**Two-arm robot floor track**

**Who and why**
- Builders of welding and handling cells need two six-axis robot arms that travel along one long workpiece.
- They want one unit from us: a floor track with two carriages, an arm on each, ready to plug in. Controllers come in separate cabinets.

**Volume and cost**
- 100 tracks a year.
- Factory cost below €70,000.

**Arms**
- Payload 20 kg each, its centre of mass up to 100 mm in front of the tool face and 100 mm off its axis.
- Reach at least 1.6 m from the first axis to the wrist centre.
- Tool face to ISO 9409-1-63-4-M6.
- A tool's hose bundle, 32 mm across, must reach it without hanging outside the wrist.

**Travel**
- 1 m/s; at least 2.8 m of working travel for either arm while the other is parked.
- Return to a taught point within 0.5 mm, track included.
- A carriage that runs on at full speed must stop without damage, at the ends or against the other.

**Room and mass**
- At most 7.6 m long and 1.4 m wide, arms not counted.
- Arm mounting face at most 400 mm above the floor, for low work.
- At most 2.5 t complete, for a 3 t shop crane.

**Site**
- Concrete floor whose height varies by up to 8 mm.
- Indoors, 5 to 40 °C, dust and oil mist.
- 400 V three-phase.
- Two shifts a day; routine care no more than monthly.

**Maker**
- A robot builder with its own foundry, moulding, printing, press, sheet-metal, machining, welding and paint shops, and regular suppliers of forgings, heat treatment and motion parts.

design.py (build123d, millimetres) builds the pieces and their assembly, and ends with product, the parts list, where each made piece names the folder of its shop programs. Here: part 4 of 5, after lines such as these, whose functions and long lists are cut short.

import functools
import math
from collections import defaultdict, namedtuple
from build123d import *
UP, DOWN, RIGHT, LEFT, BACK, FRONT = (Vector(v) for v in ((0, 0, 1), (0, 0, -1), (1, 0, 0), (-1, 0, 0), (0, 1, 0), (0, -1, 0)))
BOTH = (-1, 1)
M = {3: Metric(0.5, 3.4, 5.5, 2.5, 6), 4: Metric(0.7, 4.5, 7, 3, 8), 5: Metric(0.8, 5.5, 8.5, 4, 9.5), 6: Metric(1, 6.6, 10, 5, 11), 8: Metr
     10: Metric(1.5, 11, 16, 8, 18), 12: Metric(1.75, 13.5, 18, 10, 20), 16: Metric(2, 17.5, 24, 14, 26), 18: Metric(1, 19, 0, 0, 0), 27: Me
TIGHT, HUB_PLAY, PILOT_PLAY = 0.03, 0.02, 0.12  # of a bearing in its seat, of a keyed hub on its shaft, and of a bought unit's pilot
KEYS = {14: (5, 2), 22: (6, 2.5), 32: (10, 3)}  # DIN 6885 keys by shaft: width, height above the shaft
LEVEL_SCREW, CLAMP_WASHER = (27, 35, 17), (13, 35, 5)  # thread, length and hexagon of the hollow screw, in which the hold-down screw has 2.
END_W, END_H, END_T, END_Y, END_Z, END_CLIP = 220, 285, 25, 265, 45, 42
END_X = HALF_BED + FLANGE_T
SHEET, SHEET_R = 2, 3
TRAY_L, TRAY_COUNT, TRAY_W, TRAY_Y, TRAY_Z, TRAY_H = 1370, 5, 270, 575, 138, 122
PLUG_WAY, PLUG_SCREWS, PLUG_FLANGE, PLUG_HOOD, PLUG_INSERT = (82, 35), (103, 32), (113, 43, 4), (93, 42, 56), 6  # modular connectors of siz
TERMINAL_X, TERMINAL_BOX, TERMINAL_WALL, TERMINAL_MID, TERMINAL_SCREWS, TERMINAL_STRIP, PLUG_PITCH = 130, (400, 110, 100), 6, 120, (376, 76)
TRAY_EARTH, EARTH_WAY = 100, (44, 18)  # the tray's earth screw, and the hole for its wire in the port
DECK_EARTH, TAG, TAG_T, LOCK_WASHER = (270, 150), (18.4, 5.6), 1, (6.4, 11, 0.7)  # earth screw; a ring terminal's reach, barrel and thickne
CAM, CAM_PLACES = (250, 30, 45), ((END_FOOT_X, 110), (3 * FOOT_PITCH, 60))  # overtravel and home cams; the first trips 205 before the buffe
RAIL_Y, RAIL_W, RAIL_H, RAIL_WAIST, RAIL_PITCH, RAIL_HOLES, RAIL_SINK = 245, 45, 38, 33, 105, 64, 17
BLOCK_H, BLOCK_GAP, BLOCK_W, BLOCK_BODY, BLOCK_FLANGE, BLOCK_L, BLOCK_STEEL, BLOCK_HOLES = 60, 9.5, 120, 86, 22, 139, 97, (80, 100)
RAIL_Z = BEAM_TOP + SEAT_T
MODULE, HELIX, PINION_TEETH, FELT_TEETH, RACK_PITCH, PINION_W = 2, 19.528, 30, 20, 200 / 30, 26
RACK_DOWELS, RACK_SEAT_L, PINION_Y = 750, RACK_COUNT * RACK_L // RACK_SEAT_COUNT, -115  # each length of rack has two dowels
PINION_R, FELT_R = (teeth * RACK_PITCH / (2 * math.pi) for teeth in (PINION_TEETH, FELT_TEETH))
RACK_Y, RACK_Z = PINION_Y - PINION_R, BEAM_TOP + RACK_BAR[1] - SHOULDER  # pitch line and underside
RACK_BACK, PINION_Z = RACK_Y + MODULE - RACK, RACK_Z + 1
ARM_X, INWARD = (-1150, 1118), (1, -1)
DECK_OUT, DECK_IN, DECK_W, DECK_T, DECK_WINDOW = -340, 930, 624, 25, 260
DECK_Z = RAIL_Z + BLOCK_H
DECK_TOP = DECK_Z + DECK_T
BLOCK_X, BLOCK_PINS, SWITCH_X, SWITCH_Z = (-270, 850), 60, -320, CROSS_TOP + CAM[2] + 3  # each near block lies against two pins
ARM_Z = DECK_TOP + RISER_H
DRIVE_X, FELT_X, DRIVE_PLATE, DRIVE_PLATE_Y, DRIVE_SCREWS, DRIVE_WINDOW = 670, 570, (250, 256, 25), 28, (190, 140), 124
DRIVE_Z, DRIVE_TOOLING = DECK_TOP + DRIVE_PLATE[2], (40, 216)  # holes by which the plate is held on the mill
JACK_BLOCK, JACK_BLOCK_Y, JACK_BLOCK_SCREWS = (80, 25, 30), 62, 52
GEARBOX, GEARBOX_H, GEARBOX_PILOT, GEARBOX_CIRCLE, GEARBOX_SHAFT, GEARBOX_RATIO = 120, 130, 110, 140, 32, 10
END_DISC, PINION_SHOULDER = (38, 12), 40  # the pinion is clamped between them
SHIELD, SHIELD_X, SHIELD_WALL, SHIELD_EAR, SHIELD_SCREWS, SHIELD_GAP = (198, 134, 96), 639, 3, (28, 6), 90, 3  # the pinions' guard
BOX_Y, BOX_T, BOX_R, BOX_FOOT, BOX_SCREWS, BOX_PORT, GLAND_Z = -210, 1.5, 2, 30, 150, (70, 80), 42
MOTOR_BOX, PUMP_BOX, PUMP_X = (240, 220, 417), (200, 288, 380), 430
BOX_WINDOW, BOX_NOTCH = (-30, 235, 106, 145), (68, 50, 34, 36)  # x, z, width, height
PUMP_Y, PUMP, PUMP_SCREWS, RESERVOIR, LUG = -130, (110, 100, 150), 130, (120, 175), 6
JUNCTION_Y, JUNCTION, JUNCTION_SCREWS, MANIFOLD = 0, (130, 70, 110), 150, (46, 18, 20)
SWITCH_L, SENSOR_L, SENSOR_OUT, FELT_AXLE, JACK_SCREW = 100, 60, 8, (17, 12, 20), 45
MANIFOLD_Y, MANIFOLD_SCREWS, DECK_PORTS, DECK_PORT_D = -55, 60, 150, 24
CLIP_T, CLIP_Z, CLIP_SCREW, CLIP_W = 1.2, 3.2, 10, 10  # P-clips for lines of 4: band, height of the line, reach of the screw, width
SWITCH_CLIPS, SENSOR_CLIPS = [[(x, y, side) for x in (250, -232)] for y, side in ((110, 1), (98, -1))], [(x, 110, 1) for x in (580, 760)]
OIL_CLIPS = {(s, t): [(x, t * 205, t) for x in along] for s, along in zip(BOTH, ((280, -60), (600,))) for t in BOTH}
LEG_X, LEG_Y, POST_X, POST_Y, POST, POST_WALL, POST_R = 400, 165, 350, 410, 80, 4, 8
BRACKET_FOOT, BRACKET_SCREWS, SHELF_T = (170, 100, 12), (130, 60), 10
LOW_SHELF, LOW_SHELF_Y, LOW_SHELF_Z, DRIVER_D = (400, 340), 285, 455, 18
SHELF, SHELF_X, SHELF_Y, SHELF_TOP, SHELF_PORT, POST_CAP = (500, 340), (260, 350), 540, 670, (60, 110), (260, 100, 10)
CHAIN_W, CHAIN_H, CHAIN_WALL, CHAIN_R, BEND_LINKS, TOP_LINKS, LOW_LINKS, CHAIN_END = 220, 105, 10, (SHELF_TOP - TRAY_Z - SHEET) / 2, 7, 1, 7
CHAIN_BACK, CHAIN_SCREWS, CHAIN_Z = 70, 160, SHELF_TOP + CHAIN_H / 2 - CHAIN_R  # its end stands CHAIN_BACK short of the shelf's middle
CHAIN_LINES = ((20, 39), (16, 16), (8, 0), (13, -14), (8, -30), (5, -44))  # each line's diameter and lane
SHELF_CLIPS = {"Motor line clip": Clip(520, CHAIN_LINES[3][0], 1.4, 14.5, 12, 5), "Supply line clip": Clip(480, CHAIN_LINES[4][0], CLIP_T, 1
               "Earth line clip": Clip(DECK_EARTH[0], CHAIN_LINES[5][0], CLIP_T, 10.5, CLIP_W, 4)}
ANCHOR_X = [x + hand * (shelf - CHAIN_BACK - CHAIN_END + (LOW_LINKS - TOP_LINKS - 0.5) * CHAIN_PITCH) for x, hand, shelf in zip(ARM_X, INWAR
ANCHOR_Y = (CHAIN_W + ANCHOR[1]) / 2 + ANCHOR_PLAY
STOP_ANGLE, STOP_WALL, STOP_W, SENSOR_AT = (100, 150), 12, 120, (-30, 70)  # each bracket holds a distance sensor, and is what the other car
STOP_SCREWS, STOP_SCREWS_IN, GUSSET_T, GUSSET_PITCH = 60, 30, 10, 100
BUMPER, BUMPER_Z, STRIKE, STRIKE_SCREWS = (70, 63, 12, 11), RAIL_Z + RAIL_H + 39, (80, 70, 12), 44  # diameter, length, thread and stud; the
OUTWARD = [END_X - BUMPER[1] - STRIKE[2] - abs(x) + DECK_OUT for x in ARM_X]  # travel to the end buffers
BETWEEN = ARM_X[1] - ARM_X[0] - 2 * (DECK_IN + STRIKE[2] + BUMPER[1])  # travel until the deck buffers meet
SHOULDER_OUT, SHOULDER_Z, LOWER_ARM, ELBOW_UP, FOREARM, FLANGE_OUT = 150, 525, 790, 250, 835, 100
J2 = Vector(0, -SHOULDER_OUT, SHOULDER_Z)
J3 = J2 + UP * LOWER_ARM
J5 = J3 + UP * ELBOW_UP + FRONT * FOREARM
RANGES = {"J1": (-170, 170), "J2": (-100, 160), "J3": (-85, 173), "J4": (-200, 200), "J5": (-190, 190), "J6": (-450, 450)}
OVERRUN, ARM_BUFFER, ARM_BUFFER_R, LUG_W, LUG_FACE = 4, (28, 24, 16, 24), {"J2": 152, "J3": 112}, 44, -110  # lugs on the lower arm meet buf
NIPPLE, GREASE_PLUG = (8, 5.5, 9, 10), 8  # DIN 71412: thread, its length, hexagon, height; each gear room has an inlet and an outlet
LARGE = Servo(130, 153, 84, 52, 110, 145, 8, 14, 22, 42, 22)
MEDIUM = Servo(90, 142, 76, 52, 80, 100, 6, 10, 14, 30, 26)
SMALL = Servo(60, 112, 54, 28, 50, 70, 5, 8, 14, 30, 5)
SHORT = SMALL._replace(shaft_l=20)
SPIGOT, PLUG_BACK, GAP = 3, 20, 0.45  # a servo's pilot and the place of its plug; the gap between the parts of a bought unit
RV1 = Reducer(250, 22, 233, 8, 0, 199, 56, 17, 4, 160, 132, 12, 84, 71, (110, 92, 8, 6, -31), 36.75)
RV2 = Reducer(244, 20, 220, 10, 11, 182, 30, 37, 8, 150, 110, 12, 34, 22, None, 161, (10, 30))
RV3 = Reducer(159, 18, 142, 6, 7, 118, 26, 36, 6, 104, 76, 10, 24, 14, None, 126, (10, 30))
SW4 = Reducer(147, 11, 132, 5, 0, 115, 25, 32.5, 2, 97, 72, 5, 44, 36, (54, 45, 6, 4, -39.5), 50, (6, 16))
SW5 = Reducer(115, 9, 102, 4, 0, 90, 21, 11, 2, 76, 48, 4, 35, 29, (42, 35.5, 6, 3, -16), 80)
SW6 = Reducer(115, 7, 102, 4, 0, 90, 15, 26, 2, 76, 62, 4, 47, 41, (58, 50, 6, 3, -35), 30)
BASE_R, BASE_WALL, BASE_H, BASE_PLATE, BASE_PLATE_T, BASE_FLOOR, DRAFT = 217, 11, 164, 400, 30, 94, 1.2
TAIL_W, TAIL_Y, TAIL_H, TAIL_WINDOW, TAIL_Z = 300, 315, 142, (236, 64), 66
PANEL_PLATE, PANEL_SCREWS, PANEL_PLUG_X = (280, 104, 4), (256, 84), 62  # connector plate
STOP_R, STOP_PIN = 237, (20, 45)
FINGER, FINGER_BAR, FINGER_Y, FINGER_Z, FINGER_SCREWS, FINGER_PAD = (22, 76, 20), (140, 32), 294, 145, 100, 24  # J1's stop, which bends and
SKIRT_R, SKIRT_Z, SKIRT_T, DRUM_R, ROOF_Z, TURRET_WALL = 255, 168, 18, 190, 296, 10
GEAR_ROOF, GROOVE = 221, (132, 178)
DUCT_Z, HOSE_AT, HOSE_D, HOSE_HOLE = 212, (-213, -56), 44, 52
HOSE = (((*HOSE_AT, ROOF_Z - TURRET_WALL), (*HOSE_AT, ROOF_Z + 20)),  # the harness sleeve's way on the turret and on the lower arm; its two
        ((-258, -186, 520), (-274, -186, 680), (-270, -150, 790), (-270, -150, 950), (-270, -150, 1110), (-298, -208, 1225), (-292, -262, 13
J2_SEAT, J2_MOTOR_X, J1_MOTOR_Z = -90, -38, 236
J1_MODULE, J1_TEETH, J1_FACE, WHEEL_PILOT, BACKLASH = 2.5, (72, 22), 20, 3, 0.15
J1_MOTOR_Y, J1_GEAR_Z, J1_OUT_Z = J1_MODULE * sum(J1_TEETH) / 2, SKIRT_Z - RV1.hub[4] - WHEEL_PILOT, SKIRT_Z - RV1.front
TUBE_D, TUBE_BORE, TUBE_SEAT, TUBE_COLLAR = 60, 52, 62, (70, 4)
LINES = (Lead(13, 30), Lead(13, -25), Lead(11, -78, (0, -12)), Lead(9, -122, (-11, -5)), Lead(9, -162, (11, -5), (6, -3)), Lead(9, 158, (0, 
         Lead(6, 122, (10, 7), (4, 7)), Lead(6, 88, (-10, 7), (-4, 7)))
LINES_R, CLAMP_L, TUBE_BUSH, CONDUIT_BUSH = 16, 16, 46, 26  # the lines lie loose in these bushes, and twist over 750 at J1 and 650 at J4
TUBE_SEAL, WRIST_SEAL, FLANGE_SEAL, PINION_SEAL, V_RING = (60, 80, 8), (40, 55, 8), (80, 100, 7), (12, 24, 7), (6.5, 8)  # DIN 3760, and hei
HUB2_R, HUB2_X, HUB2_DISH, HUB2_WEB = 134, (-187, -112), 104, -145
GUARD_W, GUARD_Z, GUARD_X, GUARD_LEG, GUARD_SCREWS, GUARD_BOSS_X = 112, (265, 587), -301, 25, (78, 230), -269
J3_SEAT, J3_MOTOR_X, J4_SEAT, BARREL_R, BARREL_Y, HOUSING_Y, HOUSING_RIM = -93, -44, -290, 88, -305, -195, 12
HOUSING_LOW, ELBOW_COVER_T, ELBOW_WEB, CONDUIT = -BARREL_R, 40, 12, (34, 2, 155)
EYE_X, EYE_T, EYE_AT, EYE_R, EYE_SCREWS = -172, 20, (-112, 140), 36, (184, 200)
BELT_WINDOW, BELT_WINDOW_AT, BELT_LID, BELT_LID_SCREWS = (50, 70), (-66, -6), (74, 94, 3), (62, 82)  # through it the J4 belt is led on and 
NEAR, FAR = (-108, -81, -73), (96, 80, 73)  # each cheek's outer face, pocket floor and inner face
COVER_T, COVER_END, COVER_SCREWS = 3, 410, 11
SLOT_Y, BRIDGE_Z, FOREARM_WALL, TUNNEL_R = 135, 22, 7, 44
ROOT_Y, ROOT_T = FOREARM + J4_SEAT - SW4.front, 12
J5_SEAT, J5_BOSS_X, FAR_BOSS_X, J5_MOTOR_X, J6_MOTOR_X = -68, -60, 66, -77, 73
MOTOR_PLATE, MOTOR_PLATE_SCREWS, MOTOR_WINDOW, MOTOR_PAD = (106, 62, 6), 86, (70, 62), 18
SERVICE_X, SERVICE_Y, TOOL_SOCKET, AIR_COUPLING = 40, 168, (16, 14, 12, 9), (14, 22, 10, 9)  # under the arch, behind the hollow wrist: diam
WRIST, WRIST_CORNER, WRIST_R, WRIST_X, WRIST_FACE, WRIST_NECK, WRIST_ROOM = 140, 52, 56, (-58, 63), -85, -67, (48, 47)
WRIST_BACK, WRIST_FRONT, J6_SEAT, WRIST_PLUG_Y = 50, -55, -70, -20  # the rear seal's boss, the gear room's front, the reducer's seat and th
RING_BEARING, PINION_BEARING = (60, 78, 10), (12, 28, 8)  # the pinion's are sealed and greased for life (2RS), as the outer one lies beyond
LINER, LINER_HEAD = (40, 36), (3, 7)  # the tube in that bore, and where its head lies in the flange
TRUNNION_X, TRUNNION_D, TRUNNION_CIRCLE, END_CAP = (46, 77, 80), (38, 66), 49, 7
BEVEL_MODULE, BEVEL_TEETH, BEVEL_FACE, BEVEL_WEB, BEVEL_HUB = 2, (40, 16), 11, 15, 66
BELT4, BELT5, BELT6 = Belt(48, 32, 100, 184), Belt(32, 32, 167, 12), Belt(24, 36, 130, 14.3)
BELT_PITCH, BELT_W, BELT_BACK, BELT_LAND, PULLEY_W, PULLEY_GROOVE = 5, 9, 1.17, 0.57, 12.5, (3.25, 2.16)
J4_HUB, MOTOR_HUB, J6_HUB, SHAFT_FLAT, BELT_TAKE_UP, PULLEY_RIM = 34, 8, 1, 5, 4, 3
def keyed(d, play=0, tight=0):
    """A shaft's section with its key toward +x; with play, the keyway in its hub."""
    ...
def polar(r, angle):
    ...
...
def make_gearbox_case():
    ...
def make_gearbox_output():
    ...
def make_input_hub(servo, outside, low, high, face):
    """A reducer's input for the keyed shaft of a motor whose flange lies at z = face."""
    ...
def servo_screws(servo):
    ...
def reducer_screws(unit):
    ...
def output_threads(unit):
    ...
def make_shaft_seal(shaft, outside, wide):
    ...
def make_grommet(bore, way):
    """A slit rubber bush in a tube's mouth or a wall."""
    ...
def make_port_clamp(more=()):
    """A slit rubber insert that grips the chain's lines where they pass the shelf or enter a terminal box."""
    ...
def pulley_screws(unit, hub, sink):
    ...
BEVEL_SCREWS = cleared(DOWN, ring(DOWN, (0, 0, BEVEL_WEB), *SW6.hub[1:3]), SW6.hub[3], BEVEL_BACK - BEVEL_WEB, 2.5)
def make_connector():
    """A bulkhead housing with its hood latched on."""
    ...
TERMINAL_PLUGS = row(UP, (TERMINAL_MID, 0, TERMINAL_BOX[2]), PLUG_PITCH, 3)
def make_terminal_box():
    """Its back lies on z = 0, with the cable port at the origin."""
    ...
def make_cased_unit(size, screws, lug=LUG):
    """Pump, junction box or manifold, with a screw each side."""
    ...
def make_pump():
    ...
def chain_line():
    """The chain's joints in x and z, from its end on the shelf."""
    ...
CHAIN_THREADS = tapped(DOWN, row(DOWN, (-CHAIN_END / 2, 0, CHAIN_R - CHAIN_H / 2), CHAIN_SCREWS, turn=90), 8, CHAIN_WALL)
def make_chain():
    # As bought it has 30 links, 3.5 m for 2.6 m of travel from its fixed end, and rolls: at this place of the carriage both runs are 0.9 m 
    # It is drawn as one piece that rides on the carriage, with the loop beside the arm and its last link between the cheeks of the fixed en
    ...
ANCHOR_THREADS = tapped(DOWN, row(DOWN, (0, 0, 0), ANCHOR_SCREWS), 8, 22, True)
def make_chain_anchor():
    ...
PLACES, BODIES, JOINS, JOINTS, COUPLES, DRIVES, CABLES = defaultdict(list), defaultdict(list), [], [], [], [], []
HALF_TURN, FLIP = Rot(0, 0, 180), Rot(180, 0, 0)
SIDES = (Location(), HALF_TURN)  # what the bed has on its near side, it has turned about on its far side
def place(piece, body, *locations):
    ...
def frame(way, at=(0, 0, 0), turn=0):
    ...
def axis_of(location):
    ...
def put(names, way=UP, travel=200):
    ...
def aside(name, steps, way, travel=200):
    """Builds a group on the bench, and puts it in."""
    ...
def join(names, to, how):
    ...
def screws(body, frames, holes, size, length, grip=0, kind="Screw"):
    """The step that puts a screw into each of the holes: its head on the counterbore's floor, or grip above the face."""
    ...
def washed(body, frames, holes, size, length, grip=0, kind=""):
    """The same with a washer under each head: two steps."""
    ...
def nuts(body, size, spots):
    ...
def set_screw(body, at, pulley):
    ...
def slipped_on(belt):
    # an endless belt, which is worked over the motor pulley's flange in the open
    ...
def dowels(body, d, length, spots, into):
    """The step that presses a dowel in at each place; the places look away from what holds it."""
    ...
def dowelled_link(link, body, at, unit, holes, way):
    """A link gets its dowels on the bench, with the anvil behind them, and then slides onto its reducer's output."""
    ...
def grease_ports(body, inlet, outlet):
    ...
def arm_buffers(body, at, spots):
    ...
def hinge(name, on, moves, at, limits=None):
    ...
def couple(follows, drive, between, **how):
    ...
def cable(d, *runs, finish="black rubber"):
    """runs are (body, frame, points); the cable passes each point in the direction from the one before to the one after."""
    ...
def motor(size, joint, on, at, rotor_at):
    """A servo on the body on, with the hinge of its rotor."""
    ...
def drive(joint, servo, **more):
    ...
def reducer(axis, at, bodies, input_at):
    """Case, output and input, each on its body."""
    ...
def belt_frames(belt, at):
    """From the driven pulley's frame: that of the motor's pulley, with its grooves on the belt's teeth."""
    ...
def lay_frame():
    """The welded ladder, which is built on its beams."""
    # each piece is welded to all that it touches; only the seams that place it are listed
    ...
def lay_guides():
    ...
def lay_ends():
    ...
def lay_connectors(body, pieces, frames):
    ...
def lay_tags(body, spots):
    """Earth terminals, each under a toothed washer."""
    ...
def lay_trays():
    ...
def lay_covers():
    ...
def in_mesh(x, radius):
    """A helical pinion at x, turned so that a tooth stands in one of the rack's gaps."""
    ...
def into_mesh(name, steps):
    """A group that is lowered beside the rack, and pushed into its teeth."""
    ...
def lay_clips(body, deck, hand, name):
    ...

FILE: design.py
def lay_shelf_clips(body, at, hand):
    steps = []
    for name, clip in SHELF_CLIPS.items():
        spot = at(clip.x, LOW_SHELF_Y, LOW_SHELF_Z) * Plane((0, 0, 0), RIGHT * hand, DOWN).location
        steps += [put(place(name, body, spot), DOWN, 20), put(place(f"Button screw M{clip.screw}x10", body, spot * Pos(clip.reach, 0, 2 * clip.band)), DOWN, 12)]
    return steps


def lay_deck(k):
    side, hand, x0 = "AB"[k], INWARD[k], ARM_X[k]
    body, track, deck, felt_at = f"carriage {side}", f"track {side}", Pos(x0, 0, DECK_Z), in_mesh(x0 + hand * FELT_X, FELT_R)
    # a carriage has its whole range only while the other stands at its far end, and the controller keeps them apart
    JOINTS.append({"name": track, "type": "slide", "on": "bed", "moves": body, "at": deck.position, "axis": RIGHT, "range": sorted((-hand * OUTWARD[k], hand * (BETWEEN + OUTWARD[1 - k]))),
                   "after": {f"track {'BA'[k]}": hand * OUTWARD[1 - k]}})
    blocks = place("Block", body, *[Pos(x0 + hand * x, s * RAIL_Y, RAIL_Z) for x in BLOCK_X for s in BOTH])
    felt = place("Felt pinion", f"{track} oiler", felt_at) + place("Felt pinion axle", body, felt_at)
    couple(hinge(f"{track} oiler", body, f"{track} oiler", felt_at), track, [felt[0], "Rack-1"], ratio=-math.degrees(1 / FELT_R))
    guard_at = deck * Pos(hand * SHIELD_X, PINION_Y)
    plate, holes = place(("Deck", "Mirrored deck")[k], body, deck), deck_holes(hand)
    underside = [{"put": plate}, put(felt, DOWN), *lay_clips(body, deck, hand, "under"), put(place("Pinion guard", body, guard_at), DOWN), *washed(body, guard_at, SHIELD_HOLES, 6, 16),
                 dowels(body, 10, 30, [deck * frame(DOWN, spot + DOWN * 5) for spot in holes["block pins"].spots], plate)]
    for way, x in ((LEFT * hand, DECK_OUT), (RIGHT * hand, DECK_IN)):
        strikes = [Plane((x0 + hand * x, s * END_Y, BUMPER_Z), UP.cross(way), way).location for s in BOTH]
        underside += [put(place("Strike plate", body, *strikes), way, 10), screws(body, strikes, STRIKE_HOLES[0], 8, 25, kind="Countersunk screw")]
    underside.append(put(place("Deck buffer", body, *[at * Pos(0, 0, STRIKE[2]) for at in strikes]), way, BUMPER[3] + 2))
    return [put(blocks[2:], LEFT * hand, END_X), put(blocks[:2], LEFT * hand, END_X), *into_mesh(f"deck {side}", underside), screws(body, deck, holes["block"], 12, 45)]


def lay_carriage(k):
    side, hand, x0 = "AB"[k], INWARD[k], ARM_X[k]
    body, track, deck, holes = f"carriage {side}", f"track {side}", Pos(x0, 0, DECK_Z), deck_holes(hand)
    at = lambda x, y, z=DECK_TOP: Pos(x0 + hand * x, y, z)
    # drive
    plate_at, gearbox_at, motor_at = at(DRIVE_X, PINION_Y), at(DRIVE_X, PINION_Y, DRIVE_Z), at(DRIVE_X, PINION_Y, DRIVE_Z + GEARBOX_H)
    pinion_at = in_mesh(x0 + hand * DRIVE_X, PINION_R)
    servo = motor("Large", track, body, motor_at * Rot(0, 0, 90), motor_at)
    gearbox = place("Gearbox case", body, gearbox_at) + place("Gearbox output", f"{track} pinion", pinion_at * Pos(0, 0, DRIVE_Z - PINION_Z))
    gearbox += place("Gearbox input", servo.joint, gearbox_at)
    pinion, disc = place("Pinion", f"{track} pinion", pinion_at), place("End disc", f"{track} pinion", pinion_at * FLIP)
    end_screw = screws(f"{track} pinion", pinion_at * Pos(0, 0, DRIVE_Z - PINION_Z), SHAFT_END_THREAD, 12, 30, 1 + END_DISC[1])
    couple(hinge(f"{track} pinion", body, f"{track} pinion", pinion_at), track, [pinion[0], "Rack-1"], ratio=-math.degrees(1 / PINION_R))
    couple(servo.joint, f"{track} pinion", [gearbox[2], gearbox[1]], ratio=GEARBOX_RATIO, unit=True)
    drive(track, servo)
    steps = [*into_mesh(f"drive {side}", [{"put": place("Drive plate", body, plate_at)}, put(gearbox), screws(body, plate_at, DRIVE_PLATE_CUTS[-1], 8, 30),
                                          put(pinion, DOWN), put(disc, DOWN), end_screw]),
             *washed(body, deck, holes["drive"], 12, 45, DRIVE_PLATE[2]), put(servo.parts), screws(body, motor_at, servo_screws(LARGE), 8, 25)]
    jack_z, jack_y = DECK_TOP + JACK_BLOCK[2] / 2, PINION_Y + DRIVE_PLATE_Y + DRIVE_PLATE[1] / 2
    steps += [put(place("Jack block", body, at(DRIVE_X, JACK_BLOCK_Y))), screws(body, deck, holes["jack"], 10, 50, JACK_BLOCK[2]),
              put(place(f"Set screw M10x{JACK_SCREW}", body, at(DRIVE_X, jack_y + JACK_SCREW, jack_z) * frame(BACK)), BACK, JACK_SCREW),
              nuts(body, 10, [at(DRIVE_X, JACK_BLOCK_Y + JACK_BLOCK[1] / 2, jack_z) * frame(BACK)])]
    # oil, switches and stops
    for piece, y, name in (("Oil pump", PUMP_Y, "pump"), ("Oil manifold", MANIFOLD_Y, "manifold"), ("Junction box", JUNCTION_Y, "junction")):
        steps += [put(place(piece, body, at(PUMP_X, y))), screws(body, deck, holes[name], 6, 16, LUG)]
    stop_at = at(DECK_IN, 0) * SIDES[k]
    angle = place("Stop bracket", body, stop_at)
    gussets = join(place("Stop gusset", body, *[stop_at * Plane((-STOP_WALL, (s * GUSSET_PITCH - GUSSET_T) / 2, STOP_WALL), LEFT, BACK).location for s in BOTH]), angle, "weld")
    steps += [put(place("Limit switch", body, *[at(SWITCH_X, y, SWITCH_Z) for _, y in CAM_PLACES])), put(place("Sensor nut", body, *[at(SWITCH_X, y) for _, y in CAM_PLACES])),
              *aside(f"stop {side}", [{"put": angle}, put(gussets)], UP), screws(body, stop_at, STOP_HOLES[0], 12, 35),
              put(place("Distance sensor", body, stop_at * frame(RIGHT, (SENSOR_OUT - SENSOR_L, *SENSOR_AT))), RIGHT * hand, SENSOR_L),
              put(place("Sensor nut", body, stop_at * frame(RIGHT, (0, *SENSOR_AT))), RIGHT * hand, 20), *lay_clips(body, deck, hand, "over"),
              *lay_tags(body, [at(*DECK_EARTH) * Rot(0, 0, 90)]), screws(body, deck, holes["earth"], 6, 12, TAG_T + LOCK_WASHER[2], "Button screw")]
    risers = [at(0, 0) * spot for spot in RISER_PLACES]
    steps += [dowels(body, 10, 80, [at(0, 0, ARM_Z + 15 - 80) * Pos(spot) for spot in DOWELS], [("Deck-1", "Mirrored deck-1")[k]]),
              put(place("Riser", body, *risers)), screws(body, risers, RISER_HOLES[1], 10, 50)]
    # chain bracket and chain
    over = Pos(0, 0, SHELF_T / 2) * Rot(0, 180 * k, 0) * Pos(0, 0, -SHELF_T / 2)  # the second carriage has its shelves the other way up
    foot_at, low_at, shelf_at = at(LEG_X, LEG_Y), at(LEG_X, LOW_SHELF_Y, LOW_SHELF_Z) * over, at(SHELF_X[k], SHELF_Y, SHELF_TOP - SHELF_T) * over
    bracket = [place(piece, body, spot) for piece, spot in (("Bracket foot", foot_at), ("Bracket leg", foot_at * Pos(0, 0, BRACKET_FOOT[2])), ("Low shelf", low_at),
                                                            ("Bracket post", at(POST_X, POST_Y, LOW_SHELF_Z + SHELF_T)), ("Post cap", at(POST_X, POST_Y + 12, LOW_SHELF_Z + SHELF_T + POST_L)),
                                                            ("Chain shelf", shelf_at))]
    chain_at = at(SHELF_X[k] - CHAIN_BACK, TRAY_Y, CHAIN_Z) * SIDES[k]
    cheeks = [Pos(ANCHOR_X[k], TRAY_Y + s * ANCHOR_Y, TRAY_Z + SHEET) for s in BOTH]
    steps += [*aside(f"bracket {side}", [{"put": bracket[0]}, *[put(join(upper, lower, "weld")) for lower, upper in zip(bracket, bracket[1:])], *lay_shelf_clips(body, at, hand)], UP),
              screws(body, foot_at, BRACKET_FOOT_HOLES[0], 10, 35),
              {"put": place("Cable chain", body, chain_at) + place("Chain anchor", "bed", *cheeks), "path": [UP * (TRAY_H + 8), BACK * 500]},
              screws(body, chain_at, CHAIN_THREADS, 8, 20, SHELF_T), screws("bed", cheeks, ANCHOR_THREADS, 8, 20, SHEET),
              put(join(place("Shelf cable clamp", body, at(SHELF_X[k] - CHAIN_FIX, TRAY_Y, SHELF_TOP - SHELF_T)), bracket[-1], "press"), DOWN, 20)]
    # boxes
    for box, wall, name, spot in ((MOTOR_BOX, "Motor box", "Motor box", at(DRIVE_X, BOX_Y, DRIVE_Z)), (PUMP_BOX, ("Pump box", "Window box")[k], "Pump box", at(PUMP_X, BOX_Y))):
        walls = place(wall, body, spot)
        build = [{"put": walls}, put(join(place(f"{name} side", body, spot * frame(RIGHT, (box[0] / 2 - BOX_T, BOX_T, 0))), walls, "weld"), RIGHT),
                 put(join(place(f"{name} lid", body, spot), walls, "weld"))]
        if wall == "Window box":
            build.append(put(join(place("Pane", body, spot * frame(BACK, (BOX_WINDOW[0], BOX_T, BOX_WINDOW[1]))), walls, "glue"), DOWN))
        steps += [*aside(f"{wall} {side}", build, UP), screws(body, spot, lid_holes(box), 6, 12, kind="Button screw")]
    return steps

def lay_arm(k):
    side = "AB"[k]
    deck, turret, lower, elbow, forearm, wrist, flange = (f"{link} {side}" for link in ("carriage", "turret", "lower arm", "elbow", "forearm", "wrist", "flange"))
    base_at = Pos(ARM_X[k], 0, ARM_Z)
    lower_at, elbow_at, wrist_at = (base_at * Pos(centre) for centre in (J2, J3, J5))
    j1, j2, j3, j4, j5, j6 = (hinge(f"{axis} {side}", on, moves, at * frame(way), RANGES[axis]) for axis, on, moves, at, way in (
        ("J1", deck, turret, base_at, UP), ("J2", turret, lower, lower_at, RIGHT), ("J3", lower, elbow, elbow_at, LEFT),
        ("J4", elbow, forearm, elbow_at * Pos(J4_AT), BACK), ("J5", forearm, wrist, wrist_at, LEFT), ("J6", wrist, flange, wrist_at, BACK)))

    # base and J1
    base, panel_at = place("Base", deck, base_at), base_at * frame(BACK, (0, TAIL_Y, TAIL_Z))
    tube = join(place("Cable tube", deck, base_at * Pos(0, 0, BASE_FLOOR)), base, "press")
    bush = join(place("Tube bush", deck, base_at * Pos(0, 0, BASE_FLOOR - TUBE_COLLAR[1])), tube, "press")
    stand = [{"put": base}, put(tube, DOWN), put(bush, DOWN),
             put(place("Stop finger", deck, base_at * Pos(0, FINGER_Y, FINGER_Z))), screws(deck, base_at, BASE_CUTS["finger"], 12, 40, FINGER[2]),
             put(place("Connector plate", deck, panel_at), BACK, 10), screws(deck, base_at, BASE_CUTS["panel"], 6, 12, PANEL_PLATE[2], "Button screw"),
             *lay_connectors(deck, ("Connector", "Signal connector")[::INWARD[k]], [panel_at * Pos(s * PANEL_PLUG_X, 0, PANEL_PLATE[2]) for s in BOTH])]
    seat, wheel_at, motor_at = base_at * frame(DOWN, (0, 0, SKIRT_Z)), base_at * Pos(0, 0, J1_GEAR_Z), base_at * Pos(J1_MOTOR_AT)
    casting, unit = place("Turret", turret, base_at), reducer("J1", seat, (turret, deck, f"{j1} wheel"), seat)
    wheel, servo = place("J1 wheel", f"{j1} wheel", wheel_at), motor("Large", j1, turret, motor_at, motor_at)
    pinion_at = wheel_at * Pos(0, J1_MOTOR_Y, -1)
    pinion = place("J1 pinion", servo.joint, pinion_at)
    lock = screws(servo.joint, pinion_at, PINION_SET_SCREW, 5, 6, (LARGE.shaft - PINION_HUB[0]) / 2 + KEYS[LARGE.shaft][1] + 6, "Set screw")
    couple(hinge(f"{j1} wheel", turret, f"{j1} wheel", wheel_at), j1, [unit[2], unit[1]], ratio=RV1.ratio, unit=True)
    couple(servo.joint, f"{j1} wheel", pinion + wheel, ratio=-J1_TEETH[0] / J1_TEETH[1])
    drive(j1, servo)
    steps = [
        {"put": casting}, put(join(place("Tube seal", turret, base_at * frame(DOWN, (0, 0, GEAR_ROOF + TUBE_SEAL[2]))), casting, "press"), DOWN),
        put(join(place("Stop pin", turret, base_at * Pos(0, -STOP_R, FINGER_Z)), casting, "press"), DOWN), arm_buffers(turret, base_at, J2_BUFFERS),
        *grease_ports(turret, *(base_at * frame(way, spot) for way, spot in J1_GREASE.items())),
        *grease_ports(turret, *(base_at * frame(RIGHT, spot) for spot in TURRET_CUTS["J2 grease"].spots)),
        put(join(place("Sleeve grommet", turret, base_at * frame(DOWN, (*HOSE_AT, ROOF_Z + 2))), casting, "press")),
        *aside(f"{j1} reducer", [{"put": unit}, put(wheel), screws(f"{j1} wheel", wheel_at, WHEEL_HOLES[0], 6, 20)], DOWN), screws(turret, seat, reducer_screws(RV1), 8, 35),
        *aside(f"{j1} motor", [{"put": servo.parts}, put(pinion, DOWN), lock], UP), screws(turret, motor_at, servo_screws(LARGE), 8, 25),
        *aside(f"base {side}", stand, DOWN), screws(deck, seat, output_threads(RV1), 12, 35, J1_OUT_Z - BASE_FLOOR)]  # on the bench, through the base's open underside

    # J2 and J3: the motor lies on the reducer's axis
    def coaxial(joint, gear, size, sizes, seat, motor_at, turn, on, moves, lengths):
        servo = motor(size, joint, on, motor_at * Rot(0, 0, turn), motor_at)
        unit = reducer(joint.split()[0], seat, (on, moves, servo.joint), seat)
        ring_at = seat * Pos(0, 0, gear.front - gear.pilot - V_RING[1])
        couple(servo.joint, joint, [unit[2], unit[1]], ratio=gear.ratio, unit=True)
        drive(joint, servo)
        return [put(unit, LEFT), screws(on, seat, reducer_screws(gear), gear.bolt, lengths[0]), put(join(place(f"{joint.split()[0]} V-ring", on, ring_at), unit, "press"), LEFT),
                put(servo.parts, RIGHT, 60), screws(on, motor_at, servo_screws(sizes), sizes.bolt, lengths[1])]

    steps += coaxial(j2, RV2, "Large", LARGE, lower_at * frame(LEFT, (J2_SEAT, 0, 0)), base_at * frame(RIGHT, J2_MOTOR_AT), -90, turret, lower, (25, 25))
    steps += [*dowelled_link(place("Lower arm", lower, lower_at), lower, lower_at, RV2, [LOWER_CUTS["J2 dowel"], LOWER_CUTS["J3 dowel"]], LEFT),
              *washed(lower, lower_at * frame(LEFT, (J2_SEAT, 0, 0)), output_threads(RV2), 12, 45, J2_OUT_X - HUB2_WEB, "hub")]
    housing = [{"put": place("Elbow", elbow, elbow_at)}, arm_buffers(elbow, elbow_at, J3_BUFFERS),
               *grease_ports(elbow, *(elbow_at * frame(RIGHT, spot) for spot in ELBOW_CUTS["J3 grease"].spots)),
               *coaxial(j3, RV3, "Medium", MEDIUM, elbow_at * frame(LEFT, (J3_SEAT, 0, 0)), elbow_at * frame(RIGHT, (J3_MOTOR_X, 0, 0)), -90, elbow, lower, (25, 20))]

    # J4
    cover_at = elbow_at * Pos(0, HOUSING_Y, ELBOW_UP)
    seat, motor_at = elbow_at * frame(FRONT, J4_AT), cover_at * frame(BACK, J4_MOTOR_AT)
    belt_at = elbow_at * frame(BACK, J4_AT + BACK * (J4_HUB - SW4.hub[4]), -BELT4.angle)
    pulley_at = belt_frames(BELT4, belt_at)
    servo = motor("Small", j4, elbow, motor_at, pulley_at * Pos(0, 0, motor_at.position.Y - belt_at.position.Y))
    unit = reducer("J4", seat, (elbow, forearm, f"{j4} input"), belt_at * FLIP * Pos(0, 0, J4_HUB - SW4.hub[4]))
    pulley_at *= Pos(0, 0, PULLEY_W) * FLIP
    pulleys = place("Motor pulley", servo.joint, pulley_at) + place("J4 pulley", f"{j4} input", belt_at)
    belt, lid = place("J4 belt", elbow, belt_at), place("Elbow cover", elbow, cover_at)
    couple(hinge(f"{j4} input", elbow, f"{j4} input", belt_at), j4, [unit[2], unit[1]], ratio=-SW4.ratio, unit=True)
    couple(servo.joint, f"{j4} input", pulleys, belt=belt[0])
    drive(j4, servo)
    eye_at = elbow_at * frame(RIGHT, (EYE_X, *EYE_AT))
    conduit_at = cover_at * frame(FRONT, (0, ELBOW_COVER_T, 0))
    conduit = join(place("Conduit", elbow, conduit_at), lid, "glue")
    linings = join(place("Conduit bush", elbow, conduit_at, conduit_at * Pos(0, 0, CONDUIT[2]) * FLIP), conduit, "press")
    eye = place("Hose eye", elbow, eye_at)
    housing += [put(unit, FRONT), screws(elbow, seat, reducer_screws(SW4), 5, 20),
                put(pulleys[1:], BACK), screws(f"{j4} input", belt_at, pulley_screws(SW4, J4_HUB, 2.5), 4, 50),
                *aside(f"{j4} motor", [{"put": lid}, put(conduit, FRONT), put(linings[:1], BACK), put(linings[1:], FRONT), put(servo.parts, BACK),
                                       nuts(elbow, 5, [cover_at * frame(FRONT, spot + BACK * NUT_POCKET[2]) for spot in J4_MOTOR_NUTS]), screws(elbow, motor_at, servo_screws(SMALL), 5, 20),
                                       put(pulleys[:1], FRONT), set_screw(servo.joint, pulley_at, "Motor pulley"), slipped_on(belt)], BACK, 125),
                screws(elbow, cover_at, ELBOW_COVER_CUTS["screws"], 5, 45),  # as the cover closes, the belt is led onto the unflanged pulley through the window
                put(place("Belt lid", elbow, cover_at * frame(BACK, BELT_LID_AT)), BACK, 10), screws(elbow, cover_at, ELBOW_COVER_CUTS["lid"], 4, 10, BELT_LID[2], "Button screw"),
                put(eye, BACK, 20), screws(elbow, eye_at, EYE_HOLES[0], 5, 25), put(join(place("Sleeve grommet", elbow, eye_at), eye, "press"), LEFT, 20)]
    guard_at = lower_at * Pos(GUARD_X, 0, GUARD_MID)
    steps += [*aside(f"elbow {side}", housing, RIGHT, 30), *washed(lower, lower_at, LOWER_CUTS["J3 output"], 10, 35, kind="hub"),
              put(place("Guard spacer", lower, *[lower_at * frame(LEFT, spot) for spot in LOWER_CUTS["guard"].spots]), LEFT),
              put(place("Cable guard", lower, guard_at), LEFT), screws(lower, lower_at, LOWER_CUTS["guard"], 6, 45, GUARD_BOSS_X - GUARD_X, "Button screw")]

    # forearm, J5 and J6
    cuts, arm = forearm_cuts(), place("Forearm", forearm, wrist_at)
    washers, bolts = washed(forearm, seat, output_threads(SW4), 5, 20, ROOT_T, "hub")  # they go in under the arch, and along J4's axis
    steps += [*dowelled_link(arm, forearm, wrist_at, SW4, [cuts["root dowel"]], FRONT),
              *({"put": [washer], "path": [FRONT * 40, -spot, FRONT * 110, DOWN * 200]} for washer, spot in zip(washers["put"], output_ring(SW4, FRONT, (0, 0, 0)))), bolts,
              *[put(place(piece, forearm, wrist_at * frame(DOWN, holes.spots[0])), DOWN, 12) for piece, holes in zip(("Tool socket", "Air coupling"), SERVICE_THREADS)]]
    seat = wrist_at * frame(RIGHT, (J5_SEAT - SW5.thick, 0, 0))
    belt5_at = wrist_at * frame(LEFT, (J5_SEAT - SW5.thick + SW5.hub[4], 0, 0), -BELT5.angle)
    belt6_at = wrist_at * frame(RIGHT, (TRUNNION_X[2] + J6_HUB, 0, 0), BELT6.angle)
    unit, hand = reducer("J5", seat, (forearm, wrist, f"{j5} input"), belt5_at * FLIP * Pos(0, 0, -SW5.hub[4])), place("Wrist", wrist, wrist_at)
    seals = join(place("Wrist seal", wrist, wrist_at * frame(FRONT, (0, WRIST_BACK, 0))) + place("End cap", wrist, wrist_at * frame(LEFT, (-WRIST_ROOM[0], 0, 0))), hand, "press")
    plugs = [put(place("Grease plug", wrist, wrist_at * frame(holes.way, holes.spots[0])), holes.way, 12) for holes in WRIST_PORTS]
    inside = washed(wrist, seat, output_threads(SW5), 4, 16, -WRIST_ROOM[0] - J5_OUT_X, "hub")  # they go in by the mouth, and the key through the far wall
    steps += [*aside(f"wrist {side}", [{"put": hand}, put(seals[:1], BACK), put(seals[1:], LEFT), *plugs], FRONT), put(unit, LEFT),
              screws(forearm, wrist_at, cuts["J5 case"], 4, 16, SW5.thick), *({"put": step["put"], "path": [RIGHT * 54, FRONT * 160]} for step in inside)]
    far_at, shaft = wrist_at * frame(RIGHT), f"{j6} pinion"
    trunnion, bevel_pinion = place("Trunnion", wrist, far_at), place("Bevel pinion", shaft, far_at)
    ring_at = far_at * Pos(0, 0, TRUNNION_X[1] - RING_BEARING[2])
    rings = join(place("Ring bearing inner", wrist, ring_at), trunnion, "press") + join(place("Ring bearing outer", forearm, ring_at), arm, "press")
    lip = place("Pinion seal", wrist, far_at * Pos(0, 0, TRUNNION_X[0] + PINION_BEARING[2] + 2 + PINION_SEAL[2]) * FLIP)
    head, tail = (join(place("Pinion bearing inner", shaft, at), bevel_pinion, "press") + join(place("Pinion bearing outer", wrist, at), trunnion, "press")
                  for at in (far_at * Pos(0, 0, x) for x in (TRUNNION_X[0], TRUNNION_X[2] - PINION_BEARING[2])))
    # both bearings are pressed onto the pinion with its head on the anvil
    build = [{"put": trunnion}, put(rings, LEFT), put(join(lip, trunnion, "press"), LEFT),
             *aside(f"{shaft} with bearing", [{"put": bevel_pinion}, put(head, RIGHT)], LEFT), put(tail, RIGHT)]
    steps += [*aside(f"trunnion {side}", build, RIGHT), screws(wrist, far_at, TRUNNION_HOLES[0], 4, 20)]
    face_at, seat, gear_at = (wrist_at * frame(FRONT, (0, y, 0)) for y in (WRIST_FACE, J6_SEAT, 0))
    last = reducer("J6", seat, (wrist, flange, f"{j6} input"), seat)
    bevel_gear, cap, tool = place("Bevel gear", f"{j6} input", gear_at), place("Wrist cap", wrist, face_at), place("Tool flange", flange, face_at)
    lining = join(place("Wrist tube", flange, face_at * Pos(0, 0, LINER_HEAD[1]) * FLIP), tool, "glue")
    centring = join(place("Centring ring", flange, face_at * Pos(0, 0, LINER_HEAD[1])), tool, "press")
    steps += [*aside(f"{j6} reducer", [{"put": last}, put(bevel_gear, BACK), screws(f"{j6} input", gear_at, BEVEL_SCREWS, 3, 25)], FRONT), screws(wrist, seat, reducer_screws(SW6), 4, 16),
              put(tool, FRONT), screws(flange, face_at, TOOL_HOLES[0], 4, 16), put(lining, FRONT), put(centring, FRONT),
              *aside(f"cap {side}", [{"put": cap}, put(join(place("Flange seal", wrist, face_at * Pos(0, 0, FLANGE_SEAL[2] + 0.5) * FLIP), cap, "press"), BACK)], FRONT),
              screws(wrist, face_at, CAP_CUTS[-1], 5, 14)]
    couple(hinge(f"{j5} input", forearm, f"{j5} input", belt5_at), j5, [unit[2], unit[1]], ratio=-SW5.ratio, unit=True)
    couple(hinge(f"{j6} input", wrist, f"{j6} input", wrist_at * frame(BACK)), j6, [last[2], last[1]], ratio=-SW6.ratio, unit=True)
    couple(hinge(shaft, wrist, shaft, belt6_at), f"{j6} input", bevel_pinion + bevel_gear, ratio=BEVEL_TEETH[0] / BEVEL_TEETH[1])
    driven = place("J5 pulley", f"{j5} input", belt5_at), place("J6 pulley", shaft, belt6_at)
    steps += [put(driven[0], LEFT), screws(f"{j5} input", belt5_at, pulley_screws(SW5, 0, 4.5), 3, 12), put(driven[1], RIGHT), set_screw(shaft, belt6_at, "J6 pulley")]
    for joint, follows, size, sizes, belt, belt_at, face, pulley, wheel, name, cheek in (
            (j5, f"{j5} input", "Small", SMALL, BELT5, belt5_at, J5_MOTOR_X, "Motor pulley", driven[0], "near", NEAR[0] - COVER_T),
            (j6, shaft, "Short", SHORT, BELT6, belt6_at, J6_MOTOR_X, "J6 motor pulley", driven[1], "far", FAR[0])):
        way, down = axis_of(belt_at), Pos(0, 0, -abs(belt_at.position.X - ARM_X[k] - face))
        plate_at, pulley_at = belt_at * Pos(belt_centres(belt), 0) * down, belt_frames(belt, belt_at)
        servo = motor(size, joint, forearm, plate_at * FLIP, pulley_at * down * FLIP)
        small, loop = place(pulley, servo.joint, pulley_at), place(f"{joint.split()[0]} belt", forearm, belt_at)
        couple(servo.joint, follows, small + wheel, belt=loop[0])
        drive(joint, servo, **({"with": j5} if joint == j6 else {}))
        steps += [*aside(f"{joint} motor", [{"put": place("Motor plate", forearm, plate_at)}, put(servo.parts, -way), screws(forearm, plate_at * FLIP, servo_screws(sizes), 5, 14),
                                             put(small, way), set_screw(servo.joint, pulley_at, pulley)], way),
                  *washed(forearm, wrist_at, cuts[f"{name} plate"], 6, 16, MOTOR_PLATE[2]), slipped_on(loop),
                  put(place("Cheek cover", forearm, wrist_at * frame(RIGHT, (cheek, 0, 0))), way), screws(forearm, wrist_at, cuts[f"{name} cover"], 4, 10, COVER_T, "Button screw")]
    bolts = screws(deck, base_at, BASE_CUTS["bolts"], 16, 40)["put"]  # they go in from the side, under the turret's skirt
    return [*aside(f"arm {side}", steps, UP), *({"put": [bolt], "path": [UP * 60, RIGHT * math.copysign(90, spot.X)]} for bolt, spot in zip(bolts, BASE_CUTS["bolts"].spots))]

def lay_cables(k):
    side, hand, x0 = "AB"[k], INWARD[k], ARM_X[k]
    deck, turret, lower, elbow, forearm = (f"{link} {side}" for link in ("carriage", "turret", "lower arm", "elbow", "forearm"))
    base_at = Pos(x0, 0, ARM_Z)
    on_deck = lambda *points: (deck, Pos(x0, 0, 0), [(hand * x, y, z) for x, y, z in points])
    # through the chain, side by side, from the terminal box behind the tray
    # each of these lines is cut for the chain's 30 links, 4 m from clamp to clamp; it is drawn along 15 of them, 1.8 m shorter
    end, port, bend = SHELF_X[k] - CHAIN_BACK, SHELF_X[k] - CHAIN_FIX, [(x, z) for x, z in chain_line()[2:]]
    box, junction = TERMINAL_PLACES[k], (JUNCTION_Y + JUNCTION[1] / 2, DECK_TOP + GLAND_Z)
    hood_y, hood_z = TAIL_Y + PANEL_PLATE[2] + PLUG_HOOD[2], ARM_Z + TAIL_Z
    motor_y, motor_z = PINION_Y + LARGE.square / 2 + LARGE.plug / 2, DRIVE_Z + GEARBOX_H + LARGE.length - PLUG_BACK - 15
    earth, tag_y, tag_z = "#7ab51d plastic", DECK_EARTH[1] + TAG[0], DECK_TOP + TAG[1] / 2
    motor_clip, supply_clip, earth_clip = ([(clip.x, LOW_SHELF_Y - u * 2 * clip.wide, LOW_SHELF_Z - clip.band - clip.line / 2) for u in (-1, 0, 1)] for clip in SHELF_CLIPS.values())
    for (d, lane), tail in zip(CHAIN_LINES, (
            [(port - 30, 614, 540), (-20, 560, 440), (-PANEL_PLUG_X, hood_y + 60, hood_z), (-PANEL_PLUG_X, hood_y, hood_z)],
            [(port - 8, 591, 560), (80, 540, 450), (PANEL_PLUG_X - 10, hood_y + 55, hood_z), (PANEL_PLUG_X - 10, hood_y, hood_z)],
            [(port, 573, 560), (108, 520, 450), (PANEL_PLUG_X + 24, hood_y + 55, hood_z), (PANEL_PLUG_X + 24, hood_y, hood_z)],
            [(port + 10, 558, 560), (port + 110, 500, 435), (480, 385, 430), *motor_clip, (550, 200, 430), (DRIVE_X - 25, 135, 375), (DRIVE_X, 70, 351), (DRIVE_X, 14, 351), (DRIVE_X, motor_y + 13, 390),
             (DRIVE_X, motor_y, motor_z - 60), (DRIVE_X, motor_y, motor_z)],
            [(port + 10, 540, 560), (port + 90, 480, 435), (440, 370, 432), *supply_clip, (476, 205, 425), (464, 135, junction[1] + 16), (PUMP_X + 22, 80, junction[1]), (PUMP_X + 22, *junction)],
            [(port + 4, 520, 560), (port + 20, 480, 445), (DECK_EARTH[0] - 20, 370, 438), *earth_clip, (DECK_EARTH[0], 215, 425), (DECK_EARTH[0], tag_y + 32, tag_z + 40),
             (DECK_EARTH[0], tag_y + 20, tag_z + 7), (DECK_EARTH[0], tag_y, tag_z)])):
        y, r = TRAY_Y + lane, TRAY_W / 2 - lane - 12
        turn = [(lane + r - u, 0, -12 - v) for u, v in (polar(r, angle) for angle in (0, 30, 60, 90))]
        cable(d, ("bed", box, [(lane, 0, TERMINAL_STRIP[1]), (lane, 0, 16), *turn]),
              on_deck(*[(end + u, y, CHAIN_Z + z) for u, z in bend[:-3:-1] + bend[BEND_LINKS + 1::-1]], (port - 88, y, CHAIN_Z + CHAIN_R + 22), (port - 26, y, CHAIN_Z + CHAIN_R + 6),
                      (port - 0.5, y, SHELF_TOP + 5), (port, y, SHELF_TOP - 18), (port, y, SHELF_TOP - 50), *tail), finish=earth if lane == CHAIN_LINES[-1][1] else "black rubber")
    (u, v), tag = EARTH_WAY, (TRAY_EARTH - TAG[0], 0, -SHEET - TAG[1] / 2)
    cable(CHAIN_LINES[-1][0], ("bed", box, [tag, (tag[0] - 10, 2, tag[2] - 2), (u + 14, v - 3, -22), (u + 1, v, -14), (u, v, -6), (u, v, 16), (u, v, TERMINAL_STRIP[1])]), finish=earth)
    for spot in TERMINAL_PLUGS:
        cable(CHAIN_LINES[1][0], ("bed", box, [(spot.X, 0, TERMINAL_STRIP[2]), (spot.X, 0, spot.Z - PLUG_INSERT)]))
    # 24 V from the junction box, and oil from the pump
    low = DECK_TOP + CLIP_Z
    clipped = lambda clips, way, z: [(x + way * u * CLIP_W, y, z) for x, y, _ in clips for u in (-1, 0, 1)]
    for n, ((_, y), clips) in enumerate(zip(CAM_PLACES, SWITCH_CLIPS)):
        x, run = PUMP_X - 14 - 10 * n, clips[0][1]
        cable(4, on_deck((x, *junction), (x, 78, junction[1]), (x - 28, run - 4, junction[1] - 6), (310, run, low + 6), *clipped(clips, -1, low), (SWITCH_X + 50, (run + y) / 2, low + 18),
                         (SWITCH_X + 22, y, SWITCH_Z + SWITCH_L + 38), (SWITCH_X + 1, y, SWITCH_Z + SWITCH_L + 20), (SWITCH_X, y, SWITCH_Z + SWITCH_L)))
    sensor = (hand * SENSOR_AT[0], DECK_TOP + SENSOR_AT[1])
    cable(4, on_deck((PUMP_X + 5, *junction), (PUMP_X + 5, 78, junction[1] - 10), (PUMP_X + 45, 104, low + 16), (530, SENSOR_CLIPS[0][1], low + 2), *clipped(SENSOR_CLIPS, 1, low),
                     (812, 70, low + 25), (826, sensor[0] + 16, sensor[1] - 14), (DECK_IN - SENSOR_L - 10, *sensor), (DECK_IN + SENSOR_OUT - SENSOR_L, *sensor)))
    cable(5, on_deck((PUMP_X - 25, JUNCTION_Y - JUNCTION[1] / 2, DECK_TOP + 80), (PUMP_X - 25, PUMP_Y + PUMP[1] / 2, DECK_TOP + 80)))
    oil = {"finish": "#d8d2b0 plastic"}
    cable(4, on_deck((PUMP_X, PUMP_Y + PUMP[1] / 2, DECK_TOP + 45), (PUMP_X, MANIFOLD_Y - 14, DECK_TOP + 44), (PUMP_X, MANIFOLD_Y, DECK_TOP + 28), (PUMP_X, MANIFOLD_Y, DECK_TOP + MANIFOLD[2])), **oil)
    under, nipple = DECK_Z - 12, RAIL_Z + BLOCK_H - 12
    for s, block in zip(BOTH, BLOCK_X):
        outlet, hole, face = PUMP_X + s * MANIFOLD[0] / 2, PUMP_X + s * DECK_PORTS / 2, block - s * BLOCK_L / 2
        down = lambda y: [(outlet, y, DECK_TOP + 16), (hole - s * 18, y, DECK_TOP + 16), (hole, y, DECK_TOP - 2), (hole, y, DECK_Z + 4)]
        for t in BOTH:
            cable(4, on_deck(*down(MANIFOLD_Y + 6 * t), (hole + s * 8, MANIFOLD_Y + 30 * t, under), (hole + s * 21, t * 186, under),
                             *clipped(OIL_CLIPS[s, t], s, DECK_Z - CLIP_Z), (face - s * 50, t * RAIL_Y, nipple), (face, t * RAIL_Y, nipple)), **oil)
    felt_y = RACK_Y + FELT_R
    cable(4, on_deck(*down(MANIFOLD_Y), (hole + 16, MANIFOLD_Y - 8, under - 8),
                     (FELT_X - 44, felt_y + 16, under - 8), (FELT_X - 28, felt_y + 5, under - 8), (FELT_X - FELT_AXLE[0] / 2, felt_y, under - 8)), **oil)
    # in the arm: one line to each motor, for power, brake and encoder; and signals and air for the tool
    plug = lambda servo: servo.square / 2 - 1 + servo.plug
    rear = lambda servo: servo.length - PLUG_BACK
    hose = lambda u=0, v=0: [(body, base_at, [(x + u, y + v, z) for x, y, z in points]) for body, points in zip((turret, lower), HOSE)]
    eye = lambda x, u=0, v=0: (x, EYE_AT[0] + u, EYE_AT[1] + v)
    to_eye = lambda a=0, b=0: (elbow, base_at * Pos(J3), [eye(EYE_X - 56 + a / 2, b - 4, -16 - a), eye(EYE_X - 8, b, -a), eye(EYE_X + EYE_T + 4, b, -a)])
    cable(HOSE_D, *hose(), to_eye())
    j3_x, j4_y = J3_MOTOR_X + rear(MEDIUM), HOUSING_Y + ELBOW_WEB + rear(SMALL)
    through_j4 = lambda u, v: [(elbow, base_at * Pos(J3), [eye(-120, u, 6 + v), (-80, -96 + u, 172 + v), (-34 + u, -78, 218 + v), (u - 4, -108, ELBOW_UP + v - 3),
                                                           *[(u, y, ELBOW_UP + v) for y in (-138, HOUSING_Y + ELBOW_COVER_T, J4_SEAT - 10)]]),
                               (forearm, base_at * Pos(J5), [(u, ROOT_Y - 15, v), (u * 2.5, 455, 22 + v)])]
    in_arch = lambda *points: (forearm, base_at * Pos(J5), list(points))
    j5_y, j5_z = J5_MOTOR_AT.Y + polar(plug(SMALL), BELT5.angle)[0], J5_MOTOR_AT.Z + polar(plug(SMALL), BELT5.angle)[1]
    j6_x, j6_y, j6_z = J6_MOTOR_X - rear(SHORT), J6_MOTOR_AT.Y + polar(plug(SHORT) + 1, BELT6.angle)[0], J6_MOTOR_AT.Z + polar(plug(SHORT) + 1, BELT6.angle)[1]
    to_tool = lambda x: in_arch((x * 0.8, 410, 68), (x, 368, 110), (x, 322, 112), (x, 242, 101), (x, 196, 85), (x, SERVICE_Y + 3, 56), (x, SERVICE_Y, BRIDGE_Z + TOOL_SOCKET[3]))
    for n, (line, tail) in enumerate(zip(LINES, (
            [(turret, base_at, [(22, -6, 280), (55, -32, 335), (112, -20, 375), (160, 50, 375), (150, 100, 371),
                                (112, J1_MOTOR_Y, J1_MOTOR_Z + rear(LARGE)), (plug(LARGE), J1_MOTOR_Y, J1_MOTOR_Z + rear(LARGE))])],
            [(turret, base_at, [(14, -30, 280), (40, -100, 335), (J2_MOTOR_X + rear(LARGE) - 8, J2.Y + 6, 390), (J2_MOTOR_X + rear(LARGE), J2.Y, J2.Z - plug(LARGE) - 15),
                                (J2_MOTOR_X + rear(LARGE), J2.Y, J2.Z - plug(LARGE))])],
            [(elbow, base_at * Pos(J3), [eye(-122, -9, 1), (-60, -112, 162), (40, -60, 150), (j3_x + 8, 50, 80), (j3_x + 4, 85, -10), (j3_x, 45, -58), (j3_x, 0.15 * MEDIUM.square, -58)])],
            [(elbow, base_at * Pos(J3), [eye(-122, 4, 9), (-86, -96, 170), (-58, -80, 212),
                                         (-82, j4_y, ELBOW_UP + J4_MOTOR_XZ[1]), (J4_MOTOR_XZ[0] + plug(SMALL), j4_y, ELBOW_UP + J4_MOTOR_XZ[1])])],
            [in_arch((J5_MOTOR_X + rear(SMALL), 410, 62), (J5_MOTOR_X + rear(SMALL), j5_y + 18, j5_z + 2), (J5_MOTOR_X + rear(SMALL), j5_y, j5_z))],
            [in_arch((j6_x, 408, 70), (j6_x, 366, 108), (j6_x, 322, 110), (j6_x, j6_y + 12, j6_z + 29), (j6_x, j6_y - 4, j6_z + 8))],
            [to_tool(SERVICE_X)], [to_tool(-SERVICE_X)]))):
        u, v = polar(LINES_R, line.angle)
        x = hand * ((-PANEL_PLUG_X if n < 4 else PANEL_PLUG_X) + 18 * (n % 4 - 1.5))
        runs = [(deck, base_at, [(x, TAIL_Y + PANEL_PLATE[2] - PLUG_INSERT, TAIL_Z), (x, TAIL_Y - 40, TAIL_Z - 2), (x / 2, 160, 40), (u, v + 60, 20 - v), (u, v + 17, 36 - v / 2), (u, v, BASE_FLOOR - 20),
                                 (u, v, BASE_FLOOR - TUBE_COLLAR[1]), (u, v, BASE_FLOOR + 30),
                                 (u, v, BASE_FLOOR + TUBE_TOP - 30), (u, v, BASE_FLOOR + TUBE_TOP - 2)])]
        if line.sleeve:
            a, b = line.sleeve
            runs += [(turret, base_at, [(u - 32, v, 268), (-100, 1.2 * v - 10, 262), (HOSE_AT[0] + a + 40, HOSE_AT[1] + b + 8, 252)]), *hose(a, b), to_eye(a, b)]
        cable(line.d, *runs, *(through_j4(*line.conduit) if line.conduit else []), *tail)


def copies(piece, shape):
    return [spot * shape for spot in PLACES[piece]]


def threads(*tables):
    return [{"male": False, "d": holes.d, "pitch": M[holes.d].pitch, "from": spot, "to": spot - holes.way * holes.depth} for holes in tables for spot in holes.spots]


def stud(d, start, end):
    return [{"male": True, "d": d, "pitch": M[d].pitch, "from": (0, 0, start), "to": (0, 0, end)}]


if __name__ == "__main__":
    ORDER = lay_frame() + lay_guides() + lay_deck(0) + lay_deck(1) + lay_ends() + lay_covers() + lay_trays() + lay_carriage(0) + lay_carriage(1) + lay_arm(0) + lay_arm(1)
    lay_cables(0), lay_cables(1)
    assembly = Compound(children=[
        *copies("Beam", make_beam()),  # Beam
        *copies("Cross member", make_cross_member()),  # Cross member
        *copies("Rail seat", make_rail_seat()),  # Rail seat
        *copies("Rack seat", make_rack_seat()),  # Rack seat
        *copies("Foot", make_foot()),  # Foot
        *copies("Floor pad", make_floor_pad()),  # Floor pad
        *copies("Levelling screw", make_levelling_screw()),  # Levelling screw
        *copies("Clamping washer", make_washer(*CLAMP_WASHER)),  # Clamping washer
        *copies("End flange", make_end_flange()),  # End flange
        *copies("End plate", make_end_plate()),  # End plate
        *copies("Mirrored end plate", make_end_plate(-1)),  # Mirrored end plate
        *copies("Zero mark", make_zero_mark()),  # Zero mark
        *copies("Lifting lug", make_lifting_lug()),  # Lifting lug
        *copies("Cam", make_cam()),  # Cam
        *copies("Tray arm", make_tray_arm()),  # Tray arm
        *copies("Cover", make_cover()),  # Cover
        *copies("End cover", make_end_cover()),  # End cover
        *copies("Mirrored end cover", make_end_cover(-1)),  # Mirrored end cover
        *copies("Tray", make_tray()),  # Tray
        *copies("Middle tray", make_middle_tray()),  # Middle tray
        *copies("Tray joiner", make_tray_joiner()),  # Tray joiner
        *copies("Terminal box", make_terminal_box()),  # Terminal box
        *copies("Box cable clamp", make_port_clamp([(CHAIN_LINES[-1][0], (-EARTH_WAY[1], EARTH_WAY[0]))])),  # Box cable clamp
        *copies("Rail", make_rail()),  # Rail
        *copies("Rack", make_rack()),  # Rack
        *copies("Block", make_block()),  # Block
        *copies("End buffer", make_stud(*BUMPER)),  # End buffer
        *copies("Deck buffer", make_stud(*BUMPER)),  # Deck buffer
        *copies("Strike plate", make_strike_plate()),  # Strike plate
        *copies("Connector", make_connector()),  # Connector
        *copies("Signal connector", make_connector()),  # Signal connector
        *copies("Track connector", make_connector()),  # Track connector
        *copies("Deck", make_deck()),  # Deck
        *copies("Mirrored deck", make_deck(-1)),  # Mirrored deck
        *copies("Riser", make_riser()),  # Riser
        *copies("Drive plate", make_drive_plate()),  # Drive plate
        *copies("Jack block", make_jack_block()),  # Jack block
        *copies("Gearbox case", make_gearbox_case()),  # Gearbox case
        *copies("Gearbox output", make_gearbox_output()),  # Gearbox output
        *copies("Gearbox input", make_input_hub(LARGE, COUPLING, CARRIER_H + GAP, GEARBOX_H - SPIGOT - 2, GEARBOX_H)),  # Gearbox input
        *copies("Pinion", make_helical_gear(PINION_TEETH, keyed(GEARBOX_SHAFT, 0.2, -HUB_PLAY))),  # Pinion
        *copies("End disc", make_end_disc()),  # End disc
        *copies("Pinion guard", make_pinion_guard()),  # Pinion guard
        *copies("Felt pinion", make_helical_gear(FELT_TEETH, Circle(FELT_AXLE[1] / 2 + 0.05))),  # Felt pinion
        *copies("Felt pinion axle", make_felt_axle()),  # Felt pinion axle
        *copies("Oil pump", make_pump()),  # Oil pump
        *copies("Oil manifold", make_cased_unit(MANIFOLD, MANIFOLD_SCREWS)),  # Oil manifold
        *copies("Junction box", make_cased_unit(JUNCTION, JUNCTION_SCREWS)),  # Junction box
        *copies("Limit switch", sleeve(0, 18, 0, SWITCH_L)),  # Limit switch
        *copies("Distance sensor", sleeve(0, 18, 0, SENSOR_L)),  # Distance sensor
        *copies("Sensor nut", make_nut(18)),  # Sensor nut
        *copies("Line clip", make_clip()),  # Line clip
        *copies("Motor line clip", make_clip(*SHELF_CLIPS["Motor line clip"][1:])),  # Motor line clip
        *copies("Supply line clip", make_clip(*SHELF_CLIPS["Supply line clip"][1:])),  # Supply line clip
        *copies("Earth line clip", make_clip(*SHELF_CLIPS["Earth line clip"][1:])),  # Earth line clip
        *copies("Earth tag", make_earth_tag()),  # Earth tag
        *copies("Lock washer", make_washer(*LOCK_WASHER)),  # Lock washer
        *copies("Stop bracket", make_stop_bracket()),  # Stop bracket
        *copies("Stop gusset", make_stop_gusset()),  # Stop gusset
        *copies("Motor box", make_motor_box()),  # Motor box
        *copies("Motor box side", make_box_side(MOTOR_BOX)),  # Motor box side
        *copies("Pump box side", make_box_side(PUMP_BOX)),  # Pump box side
        *copies("Motor box lid", make_motor_box_lid()),  # Motor box lid
        *copies("Pump box", make_pump_box()),  # Pump box
        *copies("Window box", make_window_box()),  # Window box
        *copies("Pane", make_pane()),  # Pane
        *copies("Pump box lid", make_pump_box_lid()),  # Pump box lid
        *copies("Bracket foot", make_bracket_foot()),  # Bracket foot
        *copies("Bracket leg", make_bracket_tube(LEG_L)),  # Bracket leg
        *copies("Low shelf", make_low_shelf()),  # Low shelf
        *copies("Bracket post", make_bracket_tube(POST_L)),  # Bracket post
        *copies("Post cap", make_post_cap()),  # Post cap
        *copies("Chain shelf", make_chain_shelf()),  # Chain shelf
        *copies("Cable chain", make_chain()),  # Cable chain
        *copies("Chain anchor", make_chain_anchor()),  # Chain anchor
        *copies("Shelf cable clamp", make_port_clamp()),  # Shelf cable clamp
        *copies("Base", make_base()),  # Base
        *copies("Connector plate", make_connector_plate()),  # Connector plate
        *copies("Cable tube", make_cable_tube()),  # Cable tube
        *copies("Turret", make_turret()),  # Turret
        *copies("Stop pin", make_dowel(*STOP_PIN)),  # Stop pin
        *copies("Stop finger", make_stop_finger()),  # Stop finger
        *copies("Arm buffer", make_stud(*ARM_BUFFER)),  # Arm buffer
        *copies("Grease nipple", make_grease_nipple()),  # Grease nipple
        *copies("Grease plug", make_screw(NIPPLE[0], GREASE_PLUG, "Set screw")),  # Grease plug
        *copies("Tube seal", make_shaft_seal(*TUBE_SEAL)),  # Tube seal
        *copies("Tube bush", make_grommet(TUBE_BORE, TUBE_BUSH)),  # Tube bush
        *copies("Conduit bush", make_grommet(CONDUIT[0] - 2 * CONDUIT[1], CONDUIT_BUSH)),  # Conduit bush
        *copies("Sleeve grommet", make_grommet(HOSE_HOLE, HOSE_D)),  # Sleeve grommet
        *copies("J1 wheel", make_j1_wheel()),  # J1 wheel
        *copies("J1 pinion", make_j1_pinion()),  # J1 pinion
        *copies("Lower arm", make_lower_arm()),  # Lower arm
        *copies("Cable guard", make_cable_guard()),  # Cable guard
        *copies("Guard spacer", sleeve(6.4, 16, 0, GUARD_BOSS_X - GUARD_X - SHEET)),  # Guard spacer
        *copies("Elbow", make_elbow()),  # Elbow
        *copies("Elbow cover", make_elbow_cover()),  # Elbow cover
        *copies("Belt lid", make_belt_lid()),  # Belt lid
        *copies("Conduit", make_conduit()),  # Conduit
        *copies("Hose eye", make_hose_eye()),  # Hose eye
        *copies("Forearm", make_forearm()),  # Forearm
        *copies("Cheek cover", make_cheek_cover()),  # Cheek cover
        *copies("Motor plate", make_motor_plate()),  # Motor plate
        *copies("Tool socket", make_stud(*TOOL_SOCKET)),  # Tool socket
        *copies("Air coupling", make_stud(*AIR_COUPLING)),  # Air coupling
        *copies("Wrist", make_wrist()),  # Wrist
        *copies("Wrist cap", make_wrist_cap()),  # Wrist cap
        *copies("Tool flange", make_tool_flange()),  # Tool flange
        *copies("Wrist tube", make_wrist_tube()),  # Wrist tube
